We keep being asked for a small air-driven angular gripper, the sort with two hinged jaws, by machine builders who put it on pick-and-place arms and slides. Think about 1,000 a year, at a middle price. They screw on their own fingers and want the work to end up centred. It has to carry 0.3 kg by friction, and each jaw should press with at least 75 N at 20 mm from its hinge, on 6.3 bar. The bare jaw tips should close to within 6 mm of each other and open to at least 40 mm, in about 0.1 s either way. Closed, it must fit in 60 x 45 mm and stand no taller than 130 mm. Keep it under 600 g, because the arms are small.

It has to fit what they already own. Air is filtered, oiled or dry, 2 to 8 bar, from a 5/2 valve with throttles, through two 1/8 inch taper fittings on one side. Their brackets take either two M6 screws 24 mm apart, on the front or the back, or two M5 screws on a 32 x 24 mm diagonal under the base, with a 28 mm centring spigot 2 mm high. Fingers go on with two M6 screws in the gripping direction, 22 mm apart, the outer one 7 mm from the jaw tip, or with two M4 screws from the side at the same heights, 6 mm behind the gripping face. Open and closed are both read by the usual round 4 mm magnetic switches, which they buy themselves. Expect -10 to +80 °C. Their fitters must be able to change jaws and seals with hand tools.

We're a turning and milling shop that can also grind. We have no honing machine, and I won't pay for casting dies.

**Design reasoning**

**What the jaws must do**

75 N at 20 mm is 1.5 N m on each jaw. For the payload, 0.3 kg between two fingers at a friction of 0.15 needs 0.3 x 9.81 / (2 x 0.15) = 10 N a finger just to hang still, and more when the arm accelerates. The strength case is 8 bar. The work must stay centred, so one piston drives both jaws.

**Hinges and swing**

The finger screws set the jaw. An M6 thread right through a 13 mm bar gives good engagement, and the bar ends 52 mm above its hinge. I put the hinges 16 mm either side of the middle, which leaves 19 mm between parallel jaws. Leaning 8° inward closes the tips to 4.7 mm; 7° would leave 6.4 mm and miss the target. Opening to 14.9° outward gives 46 mm.

**Bore against lever**

A 25 mm piston with a 10 mm rod pulls 0.63 x π/4 x (25² - 10²) = 260 N when closing. Half of that on a 16 mm lever, less 20% assumed for friction, is 1.66 N m, or 83 N at 20 mm. A 20 mm bore with the same rod pulls only 148 N and gives 47 N. To reach 75 N it needs a lever of 25.3 mm, and with 13 mm jaws that is already 64 mm across, over the 60 mm limit. So the bore is 25 mm.

**From one rod to two jaws**

Links between rod and jaws would work, but each jaw then needs a second pin, in its heel, besides the one in the rod. A plain wedge on the rod pushes one way only and needs something else to bring the jaws back.

I use a cross pin in the rod's head, running in a fork on each jaw. The pin moves straight and the fork swings, so the distance from hinge to pin changes from 16.0 to 16.55 mm. Rollers on the pin let that shift happen by rolling. The stroke is 6.5 mm: from 2.25 mm below the hinges to 4.25 mm above, and 14.9° is the angle whose tangent is 4.25/16.

If the two forks sat side by side, they would twist the rod. So the left jaw has a central tongue in a slit in the rod's head, and the right jaw has a prong on each side of the head. Both push in the middle plane.

At 8 bar the piston pushes 393 N. The jaws normally share it, but if one alone is blocked when fully open, the middle roller carries 393 / cos 14.9° = 407 N on a 3 mm line. By Hertz that is 0.418 x √(407 x 210,000 / (3 x 2.98)), about 1,300 MPa of contact pressure, and calls for hardened steel: 100Cr6 rollers, and 42CrMo4 jaws hardened and ground in the forks. The tongue's fork arm then sees 407 N x 4.4 mm / 6.5 mm³, about 280 MPa.

**Hinge pins that come out again**

Each jaw turns on a ground 7.5 mm pin held in both cheeks of the body. In the same worst case, with the work 20 mm from the hinge, it carries √(407² + 337²) = 530 N, or about 5 MPa on the jaw's bore. The pin goes in from the front to a stop in the back cheek. An M4 set screw with a locknut bears in a groove round the pin, so a screw burr stays below the ground surface. A 4.2 mm hole behind the pin lets a fitter push it out.

**One body, bored from below**

A separate jaw head bolted to a barrel is easier to machine, but it puts a joint between cylinder and hinges. I make one body, sawn from an extruded aluminium 6061-T6 profile, bored in one chucking and milled face by face. With no hone, the bore is fine-bored to H7 and then hard anodised.

The body is 50 x 39 x 74 mm. Pressure does not set its walls: even where the cylinder's wall is thinnest, 2.9 mm behind the lower port, 0.8 x 13 / 2.9 is 3.6 MPa. The threads and switch slots do. The M6 holes are drilled 13 mm deep and would break into the cylinder if they stood beside it. They stand at 44 mm, above the cylinder's top at 35.8 mm.

**Guiding and sealing the rod**

A brass bush 8 mm long guides the stainless 303 rod, and an acetal ring guides the piston. Normally the jaws' side forces cancel. If one jaw takes all the thrust when fully open, the side force is 393 x tan 14.9° = 104 N. Taken about the middle of the bush, the ring then carries 104 x 26 / 14 = 193 N, about 1.9 MPa on its 25 x 4 mm.

The rod seal sits above the bush, just under the jaw slot. It can be folded in and hooked out through a 12.2 mm mouth, so the bush stays put. The rod's flats start 1.25 mm above the slot floor with the jaws closed, and the seal always runs on round rod.

**Air, ends of stroke and switches**

Each port has a 2 mm drilling into its end of the cylinder. The lower one opens into the cap's wider 26 mm seat, so the piston's O-ring never crosses its edge. The opening stroke takes 491 mm² x 6.5 mm = 3.2 cm³. In 0.1 s that is about 10 m/s through the drilling, so the customer's throttles set the speed.

A nitrile ring ends each stroke. A gap in it lets air reach the whole piston face at the start.

A ring magnet on the brass piston works the switches, which slide in from the base on both narrow sides. The ends of the stroke are 6.5 mm apart. I estimate that a switch turns on within 4.8 mm of the magnet, so each end can be told apart. There are no cables or hoses in the gripper; the customer's two hoses end at the ports.

**Putting it together and taking it apart**

The bush goes in from the base and the seal from the slot. The rod, with pin and rollers, drops in from above. The jaws slide in from the sides until their forks take the rollers, then come pins, set screws and locknuts. The piston stack goes up from below onto the rod and is held by one M4 screw, while the right jaw holds the rod by its flats. Cap and circlip close the base. To change jaws, loosen the set screws and push out the pins. For the seals, take out circlip, cap and piston screw first, while the right jaw still holds the rod.

**Check against the brief**

- Grip of 75 N at 20 mm: to be tested with the check valve in the hose. By calculation it is 83 N with the full 6.3 bar in the cylinder and the jaws parallel, the weakest position, but the valve's spring keeps back some of that pressure, and 6.3 x 75 / 83 = 5.7 bar must get through. The valve I supply therefore opens at 0.5 bar or less, which leaves 5.8 bar and 76 N. That assumes a friction loss of 20%; above 21% the target is missed behind the valve, and above 28% even at the full 6.3 bar, so the loss is to be tested too, and above 21% the bore or the lever must grow.
- Payload of 0.3 kg: met by calculation at 6.3 bar; at 2 bar only hanging still, and only with pads on the fingers. At the outer finger screw each jaw gives 1,663 / 45 = 37 N against 10 N; the 34 N behind the check valve allows an upward start at 24 m/s². At 2 bar only about 12 N is left, and 37 x 1.5 / 6.3 = 9 N behind the check valve, so bare fingers can let the work slip. Two polyurethane pads, to be glued on the fingers, therefore come in the box: at a friction of 0.3, to be tested on oily work, 0.3 x 9.81 / (2 x 0.3) = 5 N is enough to hang still. At 2 bar an arm that starts upward at 8 m/s² can still drop it. That stays open until the buyer says how hard his arms start; it may take more pressure or a larger bore.
- Tip gaps: met, 4.7 and 46 mm against 6 and 40.
- Size, closed: met, 50 x 39.1 x 114 mm with the label, against 60 x 45 x 130.
- Mass: about 525 g estimated, which leaves about 75 g for the check valve and the pads; to be weighed with both.
- 0.1 s a stroke, -10 to +80 °C, 2 to 8 bar: to be tested, also with the check valve in the hose.
- Oiled or dry air: nitrile bears mineral oil, and grease from assembly serves dry air; its life is to be tested.
- Centred work: the single rod moves both jaws alike, but the rollers' play alone lets each jaw rock 0.08 x 45 / 16 = 0.23 mm at the outer finger screw, until the grip takes it up the same way on both. How true the work must sit is still to be asked of the buyer.
- Brackets, fittings and finger screws: met, with M6 24 mm apart, M5 on 32 x 24 mm, 2.2 mm of depth for the spigot, two G1/8 ports on one side, and finger holes 7 and 29 mm from the tip, the M4 ones 6 mm behind the face. The M6 and M4 finger holes cross, so use one set at a time. A front bracket must not sit on the label, which must therefore move or be supplied loose.
- Switches: slots fit; switching points to be tested. They go in from below, so they must be in place before a bracket covers the base.
- Jaws and seals with hand tools: met. After the circlip pliers, an M3 screw in the blind thread under the cap pulls it out; air in the lower port would push it out too, but can shoot it at the fitter. The 5/2 valve keeps one port under pressure, so the supply must be shut off and vented before the circlip is touched. The small O-ring on the rod's end lies under the magnet retainer, which would be hard to draw off by hand if it were pressed on. It slides over the piston's hub with 0.04 mm of play, as the piston screw clamps it anyway. A bracket that covers the base or the pivot pins, front or back, must come off first.
- Shop limits: met, with no honing and no casting.
- Middle price: not costed; quotes for 1,000 a year are needed before release.

The weak spots are choices, but for the first. By itself the gripper lets go when the air goes, since there is no lock or spring, and the work can fall on someone. So a piloted check valve comes in the box. It goes in the closing hose, close to the gripper, with its pilot teed into the opening hose, and traps the closing air. It has a hand vent to free a caught hand, and to open before jaws or seals are changed; its holding time is to be tested. The jaw slot is open to chips. The rubber rings rely on the throttles and are not meant for unthrottled landings.

The pads and the check valve lie loose in the box, so the model below doesn't show them, and I won't release the gripper without them.

design.py (build123d, millimetres) builds the pieces and their assembly, and ends with product, the parts list, where each made piece names the folder of its shop programs. Its other words: bodies: what moves as one, the first standing still; joins: how the copies of a body hold; joints: a tree, each at 0 in the pose drawn; flexible: thin and springy; stops: copies that meet at the end of a range; loops: pins that close a linkage; cables: drawn only; order: each copy with the way it comes from, and how far; show: about six seconds of the product at work; stands: false if it is held, hung or bolted down; mounted: what a wall, door or bench holds; along: threaded on before the wire is fixed; yearly: how many are made in a year; spec: the ratings, loads, sizes and flows of such a product; drives: what moves each axis; tools: tool points with their payload; tolerances: datums, sizes and fits that matter, by piece.

FILE: design.py
"""Double-acting pneumatic gripper with two hinged jaws, drawn closed."""
import math

from build123d import *


EDGE = 0.3  # broken edges
LEAD = 0.5  # lead-in of seats and spigots
SINK = 0.15  # countersink of a tapped hole, beyond the thread
SEAL_LEAD, SEAL_LEAD_ANGLE = 1.2, 20  # lead-in that a seal passes

# Threads: diameter, pitch, tap drill
M3, M4, M5, M6 = (3, 0.5, 2.5), (4, 0.7, 3.3), (5, 0.8, 4.2), (6, 1, 5)
G18 = (9.728, 0.907, 8.8)  # G1/8, ISO 228

# Body, outside
BODY_W, BODY_T, BODY_H = 50, 39, 74
BODY_D, BODY_CHAMFER = 56.5, 1  # the long corners are arcs of one circle, as extruded
BEVEL_H, BEVEL_ANGLE = 21, 12  # on both cheeks
SLOT_W, SLOT_DEPTH = 14.5, 26
PIVOT_X, PIVOT_Z, PIVOT_D, PIVOT_EDGE = 16, 61.5, 7.5, 0.2
LOCK_Y = 11.5  # set screws, one above each pivot pin; their nuts clear the jaws however they are turned
MOUNT_X, MOUNT_Z = 12, 44
BASE_HOLE = (16, 12)  # two M5 on a diagonal, 40 apart
MOUNT_THREAD, MOUNT_DRILLED = 10, 13  # depths of all mounting holes
PORT_Y, PORT_ZS = 8, (7, 30)  # the lower port opens, the upper one closes
PORT_THREAD, PORT_DRILLED = 8, 9.5
AIR_D, AIR_RISE, AIR_DEPTH = 2, 3, 18  # drilling from each port into the bore
GROOVE_Y, GROOVE_W, GROOVE_DEPTH, GROOVE_L = -3, 8.5, 2.5, 45.5
SENSOR_MOUTH = 3
SENSOR_MOUTH_L, SENSOR_MOUTH_DEPTH = 45, 5
SENSOR_D, SENSOR_DEPTH, SENSOR_L, SENSOR_POINT = 4.2, 5.5, 43, 0.75  # C-slot for a round 4 mm magnetic switch
LABEL_W, LABEL_H, LABEL_R, LABEL_T = 20, 10, 1.2, 0.1  # self-adhesive film, left blank
LABEL_X, LABEL_Z = 2, 23.5

# Cylinder
BORE_D, ROD_D, STROKE = 25, 10, 6.5  # the bore is H7, fine-bored and hard anodised
RECESS_D = 28  # takes the cap's flange, and centres the gripper on its host
CAP_SEAT_D, CAP_SEAT_TOP = 26, 11.3  # the lower air way ends in it, where the piston's O-ring passes clear of the wall
CLIP_Z, CLIP_T, CLIP_GROOVE_D, CLIP_GROOVE_W = 2.2, 1.2, 29.4, 1.3  # DIN 472 28 x 1.2
CLIP_LUG, CLIP_B, CLIP_HOLE, CLIP_GAP = 4.8, 2.9, 2, 5.4
BUSH_D, BUSH_L, BUSH_PRESS = 18, 8, 0.04
BUSH_LIMITS = [-0.012, 0.006]  # on its outside as drawn: 18 s7, for the H7 seat
ROD_SEAL_D, ROD_SEAL_H, WIPER_H, ROD_SEAL_ROOM = 14, 2.8, 1, 3.2
ROD_HOLE_D = 12.2  # from the jaw slot, the seal is folded in and hooked out through it, and a drift reaches the bush
PISTON_RING, CAP_RING, SPIGOT_RING = (20, 2.5), (23, 1.5), (7, 1.5)  # O-rings: bore, cord

# Base cap
CAP_PLAY = 0.1
CAP_FLANGE, CAP_H = 1.4, 5.4  # heights from its underside
CAP_GROOVE_Z, CAP_GROOVE_W, CAP_GROOVE_D = 2.6, 2.1, 23.6
CAP_THREAD, CAP_DRILLED = 3, 4  # blind M3 in its underside, for a screw that pulls it out

# Piston, guide ring, magnet and retainer
PISTON_PLAY, PISTON_H = 0.4, 7  # only the guide ring and the O-ring touch the bore
PISTON_GROOVE_Z, PISTON_GROOVE_W, PISTON_GROOVE_D = 2.5, 3.3, 20.5  # 10% squeeze
GUIDE_SEAT_D, GUIDE_H, GUIDE_ROOM, GUIDE_PLAY = 22, 4, 4.2, 0.1  # the bore's coat takes 0.03 of the play
GUIDE_GAP, GUIDE_SCARF = 1, 30
HEAD_ROOM_D, HEAD_ROOM_H, SCREW_HOLE_D = 8, 4.3, 4.5  # for the piston screw
SOCKET_DEPTH, RING_ROOM_D, RING_ROOM_H = 7.3, 9.3, 2  # for the rod's spigot and its O-ring
# Rubber-bonded ferrite: 5.5 mT in the sensor slots, so that a 2.8 mT switch is on within 4.8 of it, and nowhere else (side lobes 0.8 mT)
MAGNET_D, MAGNET_BORE, MAGNET_H, MAGNET_NIP = 24, 14, 4, 0.1  # snug on the hub, and nipped by the retainer
RETAINER_D, RETAINER_H, RETAINER_BORE = 22, 2.4, 7.2
PILOT_H, PILOT_PLAY = 1.5, 0.04  # the retainer slides over the hub's end, and is clamped there by the piston screw
PISTON_THREAD, PISTON_SCREW_L = M4, 12  # tightened to 1.5 N m, while the clevis jaw holds the rod by its flats

# Cushions, one at each end of the stroke
CUSHION_D, CUSHION_BORE, CUSHION_T, CUSHION_GAP = 17, 11, 1.5, 2  # 90 Shore A; the gap lets the air at the whole piston
STUB_D, STUB_H = 10.9, 0.8  # centres a cushion, on the cap and on the retainer

# Rod, drive pin and rollers
ROD_PLAY = 0.04
SPIGOT_D, SPIGOT_L, SPIGOT_PLAY = 7, 8.5, 0.04
ROD_THREAD, ROD_DRILLED = 9.5, 12
HEAD_W, HEAD_ABOVE = 7, 7.5  # the flat head, and its height above the drive pin
HEAD_BELOW, HEAD_SLIT_W, HEAD_SLIT_BELOW = 10, 3.6, 8.5  # the slit takes the middle roller and the left jaw's tongue
DRIVE_PIN_D, DRIVE_PIN_L = 4, 14  # ISO 8734
DRIVE_HOLE_D, DRIVE_SLIP_D = 3.97, 4.02  # reamed: the pin slips through the front ear, and is pressed into the back one, on the anvil
ROLLER_D, ROLLER_L, ROLLER_PLAY, ROLLER_EDGE = 6, 3.4, 0.04, 0.2

# Jaws: each about its pivot, x toward the other. The left one has a tongue in the rod's slit, the right one a prong
# on each side of the rod, so that both are driven in the middle plane and neither twists the rod.
JAW_W, JAW_L, JAW_TAIL, JAW_PLAY = 13, 52, 8, 0.08  # the cheeks' coat takes 0.03 of the play
JAW_LEAN = 8  # inward, when closed
FINGER_ZS, SIDE_HOLE_X = (23, 45), 0.5  # tapped holes for the user's fingers
HEEL_TOP, HEEL_ROOT, HEEL_BLEND, HEEL_R = 9, 8, 2, 0.5
PRONG_L, PRONG_GAP, TONGUE_H = 20, 0.2, 13
FORK_W, FORK_ROOT, FORK_RELIEF_D = 6, 13.5, 6.6  # the ground flanks run out into a drilled relief, 1 short of the roller's track

# Pivot pin and its lock
PIN_DOME = 1.2  # it leads the pin in
PIN_L, PIN_PLAY = 32, 0.03
PIN_GROOVE_W, PIN_GROOVE_DEPTH = 3.4, 0.5  # at its floor; one at each end, so that the pin goes in any way round
PIVOT_DRILL_D, PIVOT_UNREAMED = 7.3, 0.5  # the end of its hole
KNOCK_OUT_D = 4.2  # the pin stops on this hole's edge in the back cheek, and is pushed out through it
SET_SCREW_L, NUT_TURN = 14, 15

# What follows from these
JAW_T = SLOT_W - JAW_PLAY
PRONG_Y = HEAD_W / 2 + PRONG_GAP
TONGUE_T = HEAD_SLIT_W - 2 * PRONG_GAP
ROLLER_Y = PRONG_Y + ROLLER_L / 2
ROLLER_YS = {"middle": 0, "front": -ROLLER_Y, "back": ROLLER_Y}
HEEL_END = HEEL_TOP + 2 * HEEL_BLEND
SLOT_Z = BODY_H - SLOT_DEPTH
BEVEL_Z = BODY_H - BEVEL_H
TOP_Y = BODY_T / 2 - BEVEL_H * math.tan(math.radians(BEVEL_ANGLE))
SEAL_LEAD_R = SEAL_LEAD * math.tan(math.radians(SEAL_LEAD_ANGLE))
CAP_Z = CLIP_Z + CLIP_T
RECESS_H = CAP_Z + CAP_FLANGE + CAP_PLAY
PISTON_Z = CAP_Z + CAP_H + CUSHION_T
MAGNET_SEAT = PISTON_H + GUIDE_ROOM
HUB_TOP = MAGNET_SEAT + MAGNET_H - MAGNET_NIP + PILOT_H
RETAINER_Z = PISTON_Z + HUB_TOP - PILOT_H
SHOULDER_Z = RETAINER_Z + RETAINER_H + STUB_H
BORE_TOP = RETAINER_Z + RETAINER_H + CUSHION_T + STROKE
BUSH_TOP = BORE_TOP + BUSH_L
ROD_SEAL_TOP = BUSH_TOP + ROD_SEAL_ROOM
DRIVE_Z = PIVOT_Z - PIVOT_X * math.tan(math.radians(JAW_LEAN))
ROD_PIN_Z = DRIVE_Z - SHOULDER_Z
ROD_TOP = ROD_PIN_Z + HEAD_ABOVE
PIN_R = (PIVOT_D - PIN_PLAY) / 2
PIN_DOME_R = (PIN_R ** 2 + PIN_DOME ** 2) / (2 * PIN_DOME)
PIN_GROOVE_R = PIN_R - PIN_GROOVE_DEPTH
PIN_STOP_Y = PIN_L / 2 - PIN_DOME_R + math.sqrt(PIN_DOME_R ** 2 - KNOCK_OUT_D ** 2 / 4)
PIVOT_DEPTH = BODY_T / 2 + PIN_STOP_Y
JAW_SWING = JAW_LEAN + math.degrees(math.atan((DRIVE_Z + STROKE - PIVOT_Z) / PIVOT_X))  # 23: 30 between the open jaws

ON_BASE = (Align.CENTER, Align.CENTER, Align.MIN)
UNDER = (Align.CENTER, Align.CENTER, Align.MAX)


def mouth(at, outward):
    """The place of a hole that goes in against the outward direction."""
    return Plane(origin=at, z_dir=outward).location


def tube_section(bore, outside, height, inner_edge, outer_edge):
    """The half section of a ring with chamfered edges."""
    a, b = bore / 2, outside / 2
    return [(a + inner_edge, 0), (b - outer_edge, 0), (b, outer_edge), (b, height - outer_edge),
            (b - outer_edge, height), (a + inner_edge, height), (a, height - inner_edge), (a, inner_edge)]


def stub_section(z):
    """The half section of a cushion's stub, on a face at that height."""
    return [(STUB_D / 2, z), (STUB_D / 2, z + STUB_H - EDGE), (STUB_D / 2 - EDGE, z + STUB_H)]


# Half sections (radius, height) of what is turned
BORE_LEAD = (CAP_SEAT_D - BORE_D) / 2 / math.tan(math.radians(SEAL_LEAD_ANGLE))
CYLINDER_SECTION = [
    (RECESS_D / 2 + LEAD, 0), (RECESS_D / 2, LEAD), (RECESS_D / 2, RECESS_H),
    (CAP_SEAT_D / 2 + SEAL_LEAD_R, RECESS_H), (CAP_SEAT_D / 2, RECESS_H + SEAL_LEAD), (CAP_SEAT_D / 2, CAP_SEAT_TOP),
    (BORE_D / 2, CAP_SEAT_TOP + BORE_LEAD), (BORE_D / 2, BORE_TOP),
    (BUSH_D / 2 + EDGE, BORE_TOP), (BUSH_D / 2, BORE_TOP + EDGE), (BUSH_D / 2, BUSH_TOP),
    (ROD_SEAL_D / 2, BUSH_TOP), (ROD_SEAL_D / 2, ROD_SEAL_TOP), (ROD_HOLE_D / 2, ROD_SEAL_TOP)]
ROD_R, SPIGOT_R = (ROD_D - ROD_PLAY) / 2, (SPIGOT_D - SPIGOT_PLAY) / 2
ROD_SECTION = [
    (SPIGOT_R - SEAL_LEAD_R, -SPIGOT_L), (SPIGOT_R, SEAL_LEAD - SPIGOT_L), (SPIGOT_R, 0),
    (ROD_R - EDGE, 0), (ROD_R, SEAL_LEAD), (ROD_R, ROD_TOP - EDGE), (ROD_R - EDGE, ROD_TOP)]
PISTON_R, GUIDE_SEAT_R, HUB_R = (BORE_D - PISTON_PLAY) / 2, GUIDE_SEAT_D / 2, (MAGNET_BORE - PILOT_PLAY) / 2
PISTON_SECTION = [
    (PISTON_R - LEAD, 0), (PISTON_R, LEAD), (PISTON_R, PISTON_H - EDGE), (PISTON_R - EDGE, PISTON_H),
    (GUIDE_SEAT_R, PISTON_H), (GUIDE_SEAT_R, MAGNET_SEAT - EDGE), (GUIDE_SEAT_R - EDGE, MAGNET_SEAT),
    (HUB_R, MAGNET_SEAT), (HUB_R, HUB_TOP - EDGE), (HUB_R - EDGE, HUB_TOP)]
FLANGE_R, PLUG_R = (RECESS_D - CAP_PLAY) / 2, (CAP_SEAT_D - CAP_PLAY) / 2
CAP_SECTION = [
    (FLANGE_R, 0), (FLANGE_R, CAP_FLANGE - EDGE), (FLANGE_R - EDGE, CAP_FLANGE), (PLUG_R, CAP_FLANGE),
    (PLUG_R, CAP_H - EDGE), (PLUG_R - EDGE, CAP_H), *stub_section(CAP_H)]
RETAINER_SECTION = [
    (RETAINER_D / 2 - EDGE, 0), (RETAINER_D / 2, EDGE), (RETAINER_D / 2, RETAINER_H - EDGE), (RETAINER_D / 2 - EDGE, RETAINER_H),
    *stub_section(RETAINER_H)]
PILOT_SECTION = [(MAGNET_BORE / 2 + EDGE, 0), (MAGNET_BORE / 2, EDGE), (MAGNET_BORE / 2, PILOT_H)]
PIN_SECTION = [  # from the middle to the dome
    (PIN_R, 0), (PIN_R, LOCK_Y - PIN_GROOVE_W / 2 - PIN_GROOVE_DEPTH), (PIN_GROOVE_R, LOCK_Y - PIN_GROOVE_W / 2),
    (PIN_GROOVE_R, LOCK_Y + PIN_GROOVE_W / 2), (PIN_R, LOCK_Y + PIN_GROOVE_W / 2 + PIN_GROOVE_DEPTH), (PIN_R, PIN_L / 2 - PIN_DOME)]
BUSH_SECTION = tube_section(ROD_D, BUSH_D + BUSH_PRESS, BUSH_L, EDGE, EDGE)
ROLLER_SECTION = tube_section(DRIVE_PIN_D + ROLLER_PLAY, ROLLER_D - ROLLER_PLAY, ROLLER_L, ROLLER_EDGE, ROLLER_EDGE)

# Where the body's holes are
MOUNT_HOLES = [(x, side * BODY_T / 2, MOUNT_Z) for side in (-1, 1) for x in (-MOUNT_X, MOUNT_X)]
BASE_HOLES = [(side * BASE_HOLE[0], side * BASE_HOLE[1], 0) for side in (-1, 1)]
LOCK_HOLES = [(side * PIVOT_X, -side * LOCK_Y, BODY_H) for side in (-1, 1)]
PORTS = [(-BODY_W / 2, PORT_Y, z) for z in PORT_ZS]


def make_body():
    with BuildPart() as body:
        # a profile with round corners, milled to width and thickness, the cheeks bevelled
        Cylinder(BODY_D / 2, BODY_H, align=ON_BASE)
        chamfer(body.edges().sort_by(Axis.Z)[-1], BODY_CHAMFER)
        with BuildSketch(Plane.YZ) as side_view:
            Polygon((-BODY_T / 2, 0), (BODY_T / 2, 0), (BODY_T / 2, BEVEL_Z), (TOP_Y, BODY_H),
                    (-TOP_Y, BODY_H), (-BODY_T / 2, BEVEL_Z), align=None)
            chamfer(side_view.vertices().group_by(Axis.Y)[-1], EDGE)
        extrude(amount=BODY_W, both=True, mode=Mode.INTERSECT)
        with BuildSketch(Plane.XZ) as front_view:
            Rectangle(BODY_W, BODY_H, align=(Align.CENTER, Align.MIN))
            chamfer(front_view.vertices().group_by(Axis.Y)[-1], EDGE)
        extrude(amount=BODY_T, both=True, mode=Mode.INTERSECT)

        # jaw slot, with a lead-in on its top and ends
        with Locations((0, 0, SLOT_Z)):
            Box(2 * BODY_W, SLOT_W, 2 * SLOT_DEPTH, align=ON_BASE, mode=Mode.SUBTRACT)
        for face, w, h in ((Plane.XY.offset(BODY_H), 2 * BODY_W, SLOT_W),
                           *((Plane((side * BODY_W / 2, 0, BODY_H), (0, 1, 0), (side, 0, 0)), SLOT_W, 2 * SLOT_DEPTH) for side in (-1, 1))):
            with BuildSketch(face):
                Rectangle(w + 2 * EDGE, h + 2 * EDGE)
            extrude(amount=-EDGE, taper=45, mode=Mode.SUBTRACT)

        # cap seat, cylinder, bush seat, seal room and circlip groove
        with BuildSketch(Plane.XZ):
            Polygon((0, 0), *CYLINDER_SECTION, (ROD_HOLE_D / 2, SLOT_Z - EDGE), (ROD_HOLE_D / 2 + EDGE, SLOT_Z), (0, SLOT_Z), align=None)
        revolve(axis=Axis.Z, mode=Mode.SUBTRACT)
        with Locations((0, 0, CLIP_Z)):
            Cylinder(CLIP_GROOVE_D / 2, CLIP_GROOVE_W, align=ON_BASE, mode=Mode.SUBTRACT)

        # pivot holes from the front to a stop in the back cheek, and the set screws' holes down into them
        with Locations(*[mouth((x, -BODY_T / 2, PIVOT_Z), (0, -1, 0)) for x in (-PIVOT_X, PIVOT_X)]):
            Hole(KNOCK_OUT_D / 2)
            Hole(PIVOT_DRILL_D / 2, PIVOT_DEPTH)
            Hole(PIVOT_D / 2, PIVOT_DEPTH - PIVOT_UNREAMED)
        chamfer(body.edges(Select.LAST).filter_by(GeomType.ELLIPSE), PIVOT_EDGE)
        with Locations(*LOCK_HOLES):
            CounterSinkHole(M4[0] / 2, M4[0] / 2 + SINK, BODY_H - PIVOT_Z, 90)

        for thread, places in ((M6, [mouth(at, (0, at[1], 0)) for at in MOUNT_HOLES]), (M5, [mouth(at, (0, 0, -1)) for at in BASE_HOLES])):
            with Locations(*places):
                CounterSinkHole(thread[0] / 2, thread[0] / 2 + SINK, MOUNT_THREAD, 90)
                Hole(thread[2] / 2, MOUNT_DRILLED)

        # G1/8 ports, for R1/8 taper fittings with sealant, and their drillings
        with Locations(*[mouth(at, (-1, 0, 0)) for at in PORTS]):
            CounterSinkHole(G18[0] / 2, G18[0] / 2 + SINK, PORT_THREAD, 90)
            Hole(G18[2] / 2, PORT_DRILLED)
        with Locations(*[mouth((x, y, z + AIR_RISE), (-1, 0, 0)) for x, y, z in PORTS]):
            Hole(AIR_D / 2, AIR_DEPTH)

        # sensor grooves, open at the base
        for side in (-1, 1):
            y = -side * GROOVE_Y
            face = Plane((side * BODY_W / 2, y, 0), (0, 0, 1), (side, 0, 0))
            for length, width, depth in ((GROOVE_L, GROOVE_W, GROOVE_DEPTH), (SENSOR_MOUTH_L, SENSOR_MOUTH, SENSOR_MOUTH_DEPTH)):
                with BuildSketch(face):
                    SlotOverall(2 * length, width)
                extrude(amount=-depth, mode=Mode.SUBTRACT)
            with Locations((side * (BODY_W / 2 - SENSOR_DEPTH), y, SENSOR_L)):
                Cylinder(SENSOR_D / 2, SENSOR_L, align=UNDER, mode=Mode.SUBTRACT)
                Cone(SENSOR_D / 2, 0, SENSOR_POINT, align=ON_BASE, mode=Mode.SUBTRACT)  # the drill's point
    return body.part


def jaw_blank():
    """What both jaws have alike."""
    with BuildPart() as jaw:
        # the bar
        with Locations((0, 0, -JAW_TAIL)):
            Box(JAW_W, JAW_T, JAW_TAIL + JAW_L, align=ON_BASE)
        chamfer(jaw.faces().sort_by(Axis.Z)[-1].edges() + jaw.edges().filter_by(Axis.Z), EDGE)

        # the heel, blended into the bar
        with BuildSketch(Plane.XZ) as heel:
            Polygon((0, -JAW_TAIL), (PRONG_L, -JAW_TAIL), (PRONG_L, HEEL_TOP), (JAW_W / 2, HEEL_TOP),
                    (JAW_W / 2, HEEL_END), (0, HEEL_END), align=None)
            fillet(heel.vertices().sort_by_distance((JAW_W / 2, HEEL_TOP, 0))[0], HEEL_BLEND)
        extrude(amount=JAW_T / 2, both=True)

        # the fork for the rollers, with its relief and lead-in
        with BuildSketch(Plane.XZ):
            with Locations((FORK_ROOT, 0)):
                Circle(FORK_RELIEF_D / 2)
                Rectangle(PRONG_L, FORK_W, align=(Align.MIN, Align.CENTER))
            Polygon((PRONG_L - LEAD, -FORK_W / 2), (PRONG_L, -FORK_W / 2 - LEAD), (PRONG_L, FORK_W / 2 + LEAD), (PRONG_L - LEAD, FORK_W / 2), align=None)
        extrude(amount=JAW_T, both=True, mode=Mode.SUBTRACT)

        # pivot bore, and the tapped holes for fingers, both ways
        for side in (-1, 1):
            with Locations(mouth((0, side * JAW_T / 2, 0), (0, side, 0))):
                CounterSinkHole(PIVOT_D / 2, PIVOT_D / 2 + LEAD, JAW_T, 90)
            with Locations(*[mouth((side * JAW_W / 2, 0, z), (side, 0, 0)) for z in FINGER_ZS]):
                CounterSinkHole(M6[0] / 2, M6[0] / 2 + SINK, JAW_W, 90)
            with Locations(*[mouth((SIDE_HOLE_X, side * JAW_T / 2, z), (0, side, 0)) for z in FINGER_ZS]):
                CounterSinkHole(M4[0] / 2, M4[0] / 2 + SINK, JAW_T, 90)
    return jaw.part


def make_jaw():
    """The left jaw: its heel is cut down to a tongue."""
    blank = jaw_blank()
    with BuildPart() as jaw:
        add(blank)
        for view, size in ((Plane.XY, TONGUE_T), (Plane.XZ, TONGUE_H)):
            with BuildSketch(view):
                with Locations(*[(HEEL_ROOT, side * (size + JAW_T) / 2) for side in (-1, 1)]):
                    RectangleRounded(PRONG_L, JAW_T, HEEL_R, align=(Align.MIN, Align.CENTER))
            extrude(amount=HEEL_END, both=True, mode=Mode.SUBTRACT)
        chamfer(jaw.edges().filter_by(Axis.Z).group_by(Axis.X)[-1], LEAD)  # it finds the rod's slit
    return jaw.part


def make_clevis_jaw():
    """The right jaw: its heel is cut out to two prongs."""
    blank = jaw_blank()
    with BuildPart() as jaw:
        add(blank)
        with BuildSketch(Plane.XY):
            with Locations((HEEL_ROOT, 0)):
                RectangleRounded(PRONG_L, 2 * PRONG_Y, HEEL_R, align=(Align.MIN, Align.CENTER))
        extrude(amount=HEEL_END, both=True, mode=Mode.SUBTRACT)
    return jaw.part


def make_pivot_pin():
    with BuildPart() as pin:
        with BuildSketch():
            with BuildLine():
                Polyline((0, PIN_L / 2), (0, 0), *PIN_SECTION)
                RadiusArc((0, PIN_L / 2), PIN_SECTION[-1], PIN_DOME_R)
            make_face()
            mirror(about=Plane.XZ)
        revolve(axis=Axis.Y)
    return pin.part


def make_rod():
    """Its origin is the shoulder that the piston is drawn against."""
    with BuildPart() as rod:
        with BuildSketch(Plane.XZ):
            Polygon((0, -SPIGOT_L), *ROD_SECTION, (0, ROD_TOP), align=None)
        revolve(axis=Axis.Z)
        with Locations(*[(0, side * (HEAD_W + ROD_D) / 2, ROD_PIN_Z - HEAD_BELOW) for side in (-1, 1)]):
            Box(2 * ROD_D, ROD_D, ROD_TOP, align=ON_BASE, mode=Mode.SUBTRACT)
        with Locations((0, 0, ROD_PIN_Z - HEAD_SLIT_BELOW)):
            Box(2 * ROD_D, HEAD_SLIT_W, ROD_TOP, align=ON_BASE, mode=Mode.SUBTRACT)
        with Locations(mouth((0, -HEAD_W / 2, ROD_PIN_Z), (0, -1, 0))):
            Hole(DRIVE_HOLE_D / 2)
            CounterSinkHole(DRIVE_SLIP_D / 2, DRIVE_PIN_D / 2 + EDGE, HEAD_W / 2, 90)
        with Locations(mouth((0, 0, -SPIGOT_L), (0, 0, -1))):
            CounterSinkHole(PISTON_THREAD[0] / 2, PISTON_THREAD[0] / 2 + SINK, ROD_THREAD, 90)
            Hole(PISTON_THREAD[2] / 2, ROD_DRILLED)
    return rod.part


def make_piston():
    with BuildPart() as piston:
        with BuildSketch(Plane.XZ):
            Polygon((0, 0), *PISTON_SECTION, (0, HUB_TOP), align=None)
            with Locations((PISTON_GROOVE_D / 2, PISTON_GROOVE_Z)):
                Rectangle(BORE_D, PISTON_GROOVE_W, align=(Align.MIN, Align.MIN), mode=Mode.SUBTRACT)
        revolve(axis=Axis.Z)
        with Locations(mouth((0, 0, 0), (0, 0, -1))):
            CounterBoreHole(SCREW_HOLE_D / 2, HEAD_ROOM_D / 2, HEAD_ROOM_H, HUB_TOP)
        with Locations((0, 0, HUB_TOP)):
            Hole(SPIGOT_D / 2, SOCKET_DEPTH)
            CounterSinkHole(RING_ROOM_D / 2, RING_ROOM_D / 2 + EDGE, RING_ROOM_H, 90)
    return piston.part


def make_base_cap():
    with BuildPart() as cap:
        with BuildSketch(Plane.XZ):
            Polygon((0, 0), *CAP_SECTION, (0, CAP_H + STUB_H), align=None)
            with Locations((CAP_GROOVE_D / 2, CAP_GROOVE_Z)):
                Rectangle(BORE_D, CAP_GROOVE_W, align=(Align.MIN, Align.MIN), mode=Mode.SUBTRACT)
        revolve(axis=Axis.Z)
        with Locations(mouth((0, 0, 0), (0, 0, -1))):
            CounterSinkHole(M3[0] / 2, M3[0] / 2 + SINK, CAP_THREAD, 90)
            Hole(M3[2] / 2, CAP_DRILLED)
    return cap.part


def turned_ring(section):
    with BuildPart() as ring:
        with BuildSketch(Plane.XZ):
            Polygon(*section, align=None)
        revolve(axis=Axis.Z)
    return ring.part


def make_rod_bush():
    return turned_ring(BUSH_SECTION)


def make_magnet_retainer():
    with BuildPart() as retainer:
        with BuildSketch(Plane.XZ):
            Polygon((0, PILOT_H), *reversed(PILOT_SECTION), *RETAINER_SECTION, (0, RETAINER_H + STUB_H), align=None)
        revolve(axis=Axis.Z)
        with Locations((0, 0, RETAINER_H + STUB_H)):
            CounterSinkHole(RETAINER_BORE / 2, RETAINER_BORE / 2 + EDGE, RETAINER_H, 90)
    return retainer.part


def make_roller():
    return turned_ring(ROLLER_SECTION)


def make_cushion():
    with BuildPart() as cushion:
        with BuildSketch():
            Circle(CUSHION_D / 2)
            Circle(CUSHION_BORE / 2, mode=Mode.SUBTRACT)
            Rectangle(CUSHION_D, CUSHION_GAP, align=(Align.MIN, Align.CENTER), mode=Mode.SUBTRACT)
        extrude(amount=CUSHION_T)
    return cushion.part


def make_label():
    with BuildPart() as label:
        with BuildSketch():
            RectangleRounded(LABEL_W, LABEL_H, LABEL_R)
        extrude(amount=LABEL_T)
    return label.part


# Bought parts

def make_magnet():
    return turned_ring(tube_section(MAGNET_BORE, MAGNET_D, MAGNET_H, EDGE, EDGE))


def make_guide_ring():
    with BuildPart() as ring:
        with BuildSketch(Plane.XZ):
            Polygon(*tube_section(GUIDE_SEAT_D, BORE_D - GUIDE_PLAY, GUIDE_H, EDGE, EDGE), align=None)
        revolve(axis=Axis.Z)
        with Locations((GUIDE_SEAT_R, 0, GUIDE_H / 2)):
            Box(GUIDE_H, GUIDE_GAP, 2 * GUIDE_H, rotation=(GUIDE_SCARF, 0, 0), mode=Mode.SUBTRACT)
    return ring.part


def make_o_ring(seat_d, cord):
    """As it lies stretched on its seat."""
    with BuildPart() as ring:
        Torus((seat_d + cord) / 2, cord / 2)
    return ring.part


def make_rod_seal():
    """A U-cup with a wiper on its heel, which lies at z = 0. Its lips point to the pressure below, and are drawn free, so that they press."""
    r, w, h = ROD_D / 2, (ROD_SEAL_D - ROD_D) / 2, ROD_SEAL_H
    half = [(0.05, 0), (0.05, 0.4), (-0.12, 0.85), (0.1, 1), (0.3, 1), (0.45, 0.5)]
    cup = [(r + a * w, -b * h) for a, b in half] + [(r + (1 - a) * w, -b * h) for a, b in reversed(half)]
    wiper = [(r + a * w, b * WIPER_H) for a, b in ((0.45, 0), (0.2, 1), (-0.04, 1))]
    return turned_ring(cup + wiper)


def make_circlip():
    outer = CLIP_GROOVE_D / 2
    reach, across = outer - CLIP_LUG + CLIP_HOLE, CLIP_GAP / 2 + CLIP_HOLE
    turn = math.asin(across / reach)
    with BuildPart() as ring:
        with BuildSketch() as flat:
            Circle(outer + CLIP_B)
            with Locations((0, -0.2 * CLIP_B)):
                Circle(outer - 0.8 * CLIP_B, mode=Mode.SUBTRACT)  # the ring thins toward its lugs
            with Locations(Location((0, 0, 0), (0, 0, math.degrees(turn)))):
                with Locations((-CLIP_GAP / 4, -outer)):
                    Rectangle(2 * CLIP_HOLE + CLIP_GAP / 2, 2 * CLIP_LUG)
            mirror(about=Plane.YZ)
            Circle(outer, mode=Mode.INTERSECT)
            Rectangle(CLIP_GAP, 2 * outer, align=(Align.CENTER, Align.MAX), mode=Mode.SUBTRACT)
            fillet(flat.vertices(), 0.2 * CLIP_B)
            with Locations(*[(side * across, -reach * math.cos(turn)) for side in (-1, 1)]):
                Circle(CLIP_HOLE / 2, mode=Mode.SUBTRACT)  # for the pliers
        extrude(amount=CLIP_T)
    return ring.part


def make_drive_pin():
    with BuildPart() as pin:
        Cylinder(DRIVE_PIN_D / 2, DRIVE_PIN_L)
        chamfer(pin.edges().filter_by(GeomType.CIRCLE), EDGE)
    return pin.part


def hex_socket(top, across_flats, depth):
    with BuildPart() as socket:
        with BuildSketch(Plane.XY.offset(top)):
            RegularPolygon(across_flats / 2, 6, major_radius=False)
        extrude(amount=-depth)
    return socket.part


def make_piston_screw():
    head_d, head_h, key, key_depth = 7, 4, 3, 2  # ISO 4762 M4
    socket = hex_socket(head_h, key, key_depth)
    with BuildPart() as screw:
        Cylinder(head_d / 2, head_h, align=ON_BASE)
        Cylinder(PISTON_THREAD[0] / 2, PISTON_SCREW_L, align=UNDER)
        ends = screw.edges().filter_by(GeomType.CIRCLE).sort_by(Axis.Z)
        chamfer([ends[0], ends[-1]], LEAD)
        add(socket, mode=Mode.SUBTRACT)
    return screw.part


def make_set_screw():
    key, key_depth = 2, 2.5  # ISO 4026 M4
    socket = hex_socket(0, key, key_depth)
    with BuildPart() as screw:
        Cylinder(M4[0] / 2, SET_SCREW_L, align=UNDER)
        chamfer(screw.edges().filter_by(GeomType.CIRCLE), LEAD)
        add(socket, mode=Mode.SUBTRACT)
    return screw.part


def make_locknut():
    across_flats, height = 7, 3.2  # ISO 4032 M4
    with BuildPart() as nut:
        with BuildSketch():
            RegularPolygon(across_flats / 2, 6, major_radius=False)
        extrude(amount=height)
        with BuildSketch(Plane.XZ):
            Polygon(*tube_section(M4[0], across_flats + 2 * LEAD, height, EDGE, LEAD), align=None)
        revolve(axis=Axis.Z, mode=Mode.INTERSECT)
    return nut.part


if __name__ == "__main__":
    pivot_pin, roller, cushion, set_screw, locknut = make_pivot_pin(), make_roller(), make_cushion(), make_set_screw(), make_locknut()
    left, right = Location((0, 0, 0)), Location((0, 0, 0), (0, 0, 180))  # the right side is the left, turned half round
    pivot = Location((-PIVOT_X, 0, PIVOT_Z))
    lean = Location((0, 0, 0), (0, JAW_LEAN, 0))
    lock = pivot * Location((0, LOCK_Y, PIN_GROOVE_R + SET_SCREW_L))
    assembly = Compound(children=[
        make_body(),  # Body-1
        Location((LABEL_X, -BODY_T / 2, LABEL_Z), (90, 0, 0)) * make_label(),  # Label-1
        Location((0, 0, ROD_SEAL_TOP)) * make_rod_seal(),  # Rod seal-1
        Location((0, 0, BORE_TOP)) * make_rod_bush(),  # Rod bush-1
        Location((0, 0, CAP_Z)) * make_base_cap(),  # Base cap-1
        Location((0, 0, CAP_Z + CAP_GROOVE_Z + CAP_GROOVE_W / 2)) * make_o_ring(CAP_GROOVE_D, CAP_RING[1]),  # Cap O-ring-1
        Location((0, 0, CLIP_Z)) * make_circlip(),  # Circlip-1
        Location((0, 0, SHOULDER_Z)) * make_rod(),  # Rod-1
        Location((0, 0, DRIVE_Z), (90, 0, 0)) * make_drive_pin(),  # Drive pin-1
        *[Location((0, y + ROLLER_L / 2, DRIVE_Z), (90, 0, 0)) * roller for y in ROLLER_YS.values()],  # Roller
        *[Location((0, 0, z)) * cushion for z in (RETAINER_Z + RETAINER_H, CAP_Z + CAP_H)],  # Cushion
        Location((0, 0, RETAINER_Z)) * make_magnet_retainer(),  # Magnet retainer-1
        Location((0, 0, PISTON_Z + MAGNET_SEAT)) * make_magnet(),  # Magnet-1
        Location((0, 0, PISTON_Z + PISTON_H)) * make_guide_ring(),  # Guide ring-1
        Location((0, 0, PISTON_Z + HUB_TOP - RING_ROOM_H / 2)) * make_o_ring(*SPIGOT_RING),  # Spigot O-ring-1
        Location((0, 0, PISTON_Z)) * make_piston(),  # Piston-1
        Location((0, 0, PISTON_Z + PISTON_GROOVE_Z + PISTON_GROOVE_W / 2)) * make_o_ring(PISTON_GROOVE_D, PISTON_RING[1]),  # Piston O-ring-1
        Location((0, 0, PISTON_Z + HEAD_ROOM_H), (180, 0, 0)) * make_piston_screw(),  # Piston screw-1
        left * pivot * lean * make_jaw(),  # Jaw-1
        right * pivot * lean * make_clevis_jaw(),  # Clevis jaw-1
        *[side * pivot * pivot_pin for side in (left, right)],  # Pivot pin
        *[side * lock * set_screw for side in (left, right)],  # Set screw
        *[Location(at, (0, 0, NUT_TURN)) * locknut for at in LOCK_HOLES],  # Locknut
    ])

# Ratings
WORKING_BAR, MOST_BAR, FRICTION_LOSS, STROKE_SECONDS = 6.3, 8, 0.2, 0.1
CLOSING_N = WORKING_BAR / 10 * math.pi / 4 * (BORE_D ** 2 - ROD_D ** 2)  # 260
MOST_N = MOST_BAR / 10 * math.pi / 4 * BORE_D ** 2  # 393, opening
JAW_NMM = CLOSING_N / 2 * PIVOT_X * (1 - FRICTION_LOSS)  # 83 N a jaw, 20 from its pivot
LEAN_SIN, LEAN_COS = math.sin(math.radians(JAW_LEAN)), math.cos(math.radians(JAW_LEAN))
GRIP_X = PIVOT_X - JAW_W / 2 * LEAN_COS - FINGER_ZS[1] * LEAN_SIN  # the gripping face, at the upper finger hole
GRIP_Z = PIVOT_Z - JAW_W / 2 * LEAN_SIN + FINGER_ZS[1] * LEAN_COS
OVERALL_H = PIVOT_Z + JAW_W / 2 * LEAN_SIN + JAW_L * LEAN_COS
UP, DOWN, FRONT, BACK = [0, 0, 1], [0, 0, -1], [0, -1, 0], [0, 1, 0]


product = {
    "name": "Pneumatic angular two-jaw gripper",
    "yearly": 1000,
    "pieces": {
        "Body": {"folder": "body", "material": "aluminium 6061-T6", "finish": "#b3b3a4 anodised aluminium"},
        "Jaw": {"folder": "jaw", "material": "alloy steel 42CrMo4", "finish": "#9c9d9a ground steel"},
        "Clevis jaw": {"folder": "clevis_jaw", "material": "alloy steel 42CrMo4", "finish": "#9c9d9a ground steel"},
        "Pivot pin": {"folder": "pivot_pin", "material": "bearing steel 100Cr6", "finish": "#77726b ground steel"},
        "Rod": {"folder": "rod", "material": "stainless steel 303", "finish": "#7a756c stainless steel"},
        "Roller": {"folder": "roller", "material": "bearing steel 100Cr6", "finish": "ground steel"},
        "Piston": {"folder": "piston", "material": "brass C360", "finish": "brass"},
        "Magnet retainer": {"folder": "magnet_retainer", "material": "brass C360", "finish": "brass"},
        "Rod bush": {"folder": "rod_bush", "material": "brass C360", "finish": "brass"},
        "Base cap": {"folder": "base_cap", "material": "aluminium 6061-T6", "finish": "anodised aluminium"},
        "Cushion": {"folder": "cushion", "material": "rubber NBR", "finish": "black rubber"},
        "Label": {"folder": "label", "material": "PET", "finish": "#b9c8c5 plastic"},
        "Magnet": {"bought": f"cylinder ring magnet {MAGNET_D} x {MAGNET_BORE} x {MAGNET_H}, rubber-bonded ferrite, Br 0.24 T, magnetised along", "material": "rubber NBR, ferrite-filled", "finish": "#3b302a rubber", "grams": 4.3},
        "Guide ring": {"bought": f"piston guide ring {BORE_D} x {GUIDE_SEAT_D} x {GUIDE_H}, acetal, scarf-cut", "material": "acetal (POM)", "finish": "white plastic", "grams": 0.6},
        "Rod seal": {"bought": f"pneumatic rod seal with wiper {ROD_D} x {ROD_SEAL_D} x {ROD_SEAL_H}, NBR u-cup, 10 bar", "material": "rubber NBR", "finish": "black rubber", "grams": 0.2},
        "Piston O-ring": {"bought": "ORING {}x{}".format(*PISTON_RING), "material": "rubber NBR"},
        "Cap O-ring": {"bought": "ORING {}x{}".format(*CAP_RING), "material": "rubber NBR"},
        "Spigot O-ring": {"bought": "ORING {}x{}".format(*SPIGOT_RING), "material": "rubber NBR"},
        "Circlip": {"bought": "bore circlip DIN 472 28 x 1.2, groove 29.4 x 1.3", "material": "spring steel", "finish": "blackened spring steel", "grams": 1.8, "flexible": True},
        "Drive pin": {"bought": f"hardened dowel pin {DRIVE_PIN_D} m6 x {DRIVE_PIN_L}, steel, ISO 8734", "material": "hardened steel, 60 HRC", "finish": "ground steel", "grams": 1.4},
        "Piston screw": {"bought": f"ISO4762 M{PISTON_THREAD[0]}x{PISTON_SCREW_L}"},
        "Set screw": {"bought": f"ISO4026 M4x{SET_SCREW_L}", "finish": "zinc steel"},
        "Locknut": {"bought": "ISO4032 M4", "finish": "zinc steel"},
    },
    "bodies": {
        "frame": ["Body-1"],
        "piston": ["Rod-1", "Drive pin-1", "Cushion-1", "Magnet retainer-1", "Magnet-1", "Guide ring-1",
                   "Spigot O-ring-1", "Piston-1", "Piston O-ring-1", "Piston screw-1"],
        "left jaw": ["Jaw-1"],
        "right jaw": ["Clevis jaw-1"],
        **{f"{name} roller": [f"Roller-{n}"] for n, name in enumerate(ROLLER_YS, 1)},
    },
    "joins": [
        ["Rod bush-1", "Body-1", "press"],
        ["Drive pin-1", "Rod-1", "press"],
        ["Cushion-1", "Magnet retainer-1", "glue"],
        ["Cushion-2", "Base cap-1", "glue"],
        ["Piston screw-1", "Rod-1", "glue"],  # thread locker
        ["Circlip-1", "Body-1", "snap"],  # closed with pliers, it springs out into its groove
        ["Label-1", "Body-1", "glue"],
    ],
    "joints": [
        {"name": "piston", "type": "slide", "on": "frame", "moves": "piston", "at": [0, 0, BORE_TOP + BUSH_L / 2], "axis": UP, "range": [0, STROKE]},
        {"name": "left jaw", "type": "hinge", "on": "frame", "moves": "left jaw", "at": [-PIVOT_X, 0, PIVOT_Z], "axis": [0, -1, 0], "range": [0, JAW_SWING]},
        {"name": "right jaw", "type": "hinge", "on": "frame", "moves": "right jaw", "at": [PIVOT_X, 0, PIVOT_Z], "axis": [0, 1, 0], "range": [0, JAW_SWING]},
        *[{"name": f"{name} roller", "type": "hinge", "on": "piston", "moves": f"{name} roller", "at": [0, y, DRIVE_Z], "axis": [0, 1, 0]} for name, y in ROLLER_YS.items()],
    ],
    "loops": [  # each roller rolls along its fork rather than sliding
        {"between": [jaw, f"{name} roller"], "type": "slot", "at": [0, ROLLER_YS[name], DRIVE_Z], "axis": [0, 1, 0], "along": [way * LEAN_COS, 0, -LEAN_SIN]}
        for jaw, way, name in (("left jaw", 1, "middle"), ("right jaw", -1, "front"), ("right jaw", -1, "back"))
    ],
    "stops": [
        {"joint": "piston", "at": 0, "between": ["Piston-1", "Cushion-2"]},
        {"joint": "piston", "at": STROKE, "between": ["Cushion-1", "Rod bush-1"]},
    ],
    "drives": [{"joint": "piston", "by": ["Body-1", "Piston-1"], "rated": round(CLOSING_N), "peak": round(CLOSING_N * MOST_BAR / WORKING_BAR), "speed": STROKE / STROKE_SECONDS, "brake": False}],
    "tools": [{"on": "Jaw-1", "at": [-GRIP_X, 0, GRIP_Z], "payload_kg": 0.3}],  # the work is held between both jaws
    # Supply: filtered air, with or without oil, 2 to 8 bar, from the host's 5/2 valve to the two G1/8 ports. Valve, throttles and stop circuit are the host's.
    # The gripper is sold without tubes, switches or leads, and has no electric part.
    # Loose in the box: a piloted check valve with hand vent for the closing hose, and two polyurethane pads for the fingers.
    "cables": [],
    # Greased for life as it is put together, 1.5 g in all: lithium grease NLGI 2 on a mineral oil, which nitrile and acetal bear.
    "order": [
        {"put": ["Body-1"]},
        {"put": ["Rod bush-1"], "from": DOWN, "travel": 50},
        {"put": ["Rod seal-1"], "from": UP, "travel": 35},  # grease in the bush, and between lip and wiper
        {"group": "rod", "steps": [  # grease in each roller's bore
            {"put": ["Rod-1"]},
            {"put": ["Roller-1"], "from": UP, "travel": 15},
            {"put": ["Drive pin-1"], "from": FRONT, "travel": 20},
            {"put": ["Roller-2"], "from": FRONT, "travel": 10},
            {"put": ["Roller-3"], "from": BACK, "travel": 10}]},
        {"put": ["@rod"], "from": UP, "travel": 60},
        {"put": ["Jaw-1"], "from": [-LEAN_COS, 0, LEAN_SIN], "travel": 35},  # grease on the forks, pivot bores and sides of both jaws
        {"put": ["Clevis jaw-1"], "from": [LEAN_COS, 0, LEAN_SIN], "travel": 35},
        {"put": ["Pivot pin-1", "Pivot pin-2"], "from": FRONT, "travel": 40},  # each to its stop
        {"put": ["Set screw-1", "Set screw-2"], "from": UP, "travel": 15},
        {"put": ["Locknut-1", "Locknut-2"], "from": UP, "travel": 10},
        {"group": "piston", "steps": [
            {"put": ["Piston-1"]},
            {"put": ["Piston O-ring-1"], "from": DOWN, "travel": 10},
            {"put": ["Guide ring-1"], "from": UP, "travel": 15},
            {"put": ["Magnet-1"], "from": UP, "travel": 10},
            {"put": ["Spigot O-ring-1"], "from": UP, "travel": 10},
            {"put": ["Magnet retainer-1"], "from": UP, "travel": 10},
            {"put": ["Cushion-1"], "from": UP, "travel": 10}]},
        {"put": ["@piston"], "from": DOWN, "travel": 35},  # grease on bore, rings and groove; the jaws are held shut, and hold the rod
        {"put": ["Piston screw-1"], "from": DOWN, "travel": 35},
        {"group": "cap", "steps": [
            {"put": ["Base cap-1"]},
            {"put": ["Cap O-ring-1"], "from": UP, "travel": 10},  # greased
            {"put": ["Cushion-2"], "from": UP, "travel": 10}]},
        {"put": ["@cap"], "from": DOWN, "travel": 15},
        {"put": ["Circlip-1"], "from": DOWN, "travel": 10},
        {"put": ["Label-1"], "from": FRONT, "travel": 10},
    ],
    "show": [
        {"move": {"piston": STROKE}, "seconds": 1.2},
        {"move": {"piston": PIVOT_Z - DRIVE_Z}, "seconds": 1},
        {"move": {"piston": PIVOT_Z - DRIVE_Z}, "seconds": 0.8},
        {"move": {"piston": STROKE}, "seconds": 1},
        {"move": {"piston": 0}, "seconds": 1},
        {"move": {"piston": STROKE}, "seconds": 0.5},
        {"move": {"piston": 0}, "seconds": 0.5},
    ],
    "tolerances": {"Rod bush": {"features": [{"at": [(BUSH_D + BUSH_PRESS) / 2, 0, BUSH_L / 2], "size": BUSH_LIMITS}]}},
    "stands": False,
    "mounted": ["Body-1"],
    "spec": {
        "size": [BODY_W, BODY_T, round(OVERALL_H)],
        "grams": 520,
        "mates": [["Body-1", "G1/8"], ["Body-1", "M6"], ["Body-1", "M5"], ["Base cap-1", "M3"], ["Jaw-1", "M6"], ["Jaw-1", "M4"], ["Clevis jaw-1", "M6"], ["Clevis jaw-1", "M4"]],
        "work": [{"drive": "piston", "by": "fluid", "out": name, "travel": round(JAW_SWING, 1), "newtons": round(JAW_NMM), "rated": round(CLOSING_N)} for name in ("left jaw", "right jaw")],
        "loads": [
            {"in": "Body-1", "bar": MOST_BAR},
            {"joint": "piston", "newtons": round(MOST_N), "at": [0, 0, PISTON_Z], "way": UP},  # the air acts on the axis
            *[{"on": jaw, "newtons": round(MOST_N / 2 * PIVOT_X / FINGER_ZS[1]), "way": [side, 0, 0], "at": [side * GRIP_X, 0, GRIP_Z]}
              for jaw, side in (("Jaw-1", -1), ("Clevis jaw-1", 1))],
        ],
        "flows": [
            {"of": "air", "bar": MOST_BAR, "in": [1 - BODY_W / 2, PORT_Y, PORT_ZS[0]], "out": [(CUSHION_D + BORE_D) / 4, 0, PISTON_Z - CUSHION_T / 2], "bore": 1.5},
            {"of": "air", "bar": MOST_BAR, "in": [1 - BODY_W / 2, PORT_Y, PORT_ZS[1]], "out": [(CUSHION_D + BORE_D) / 4, 0, PORT_ZS[1] + AIR_RISE], "bore": 1.5},
        ],
    },
}
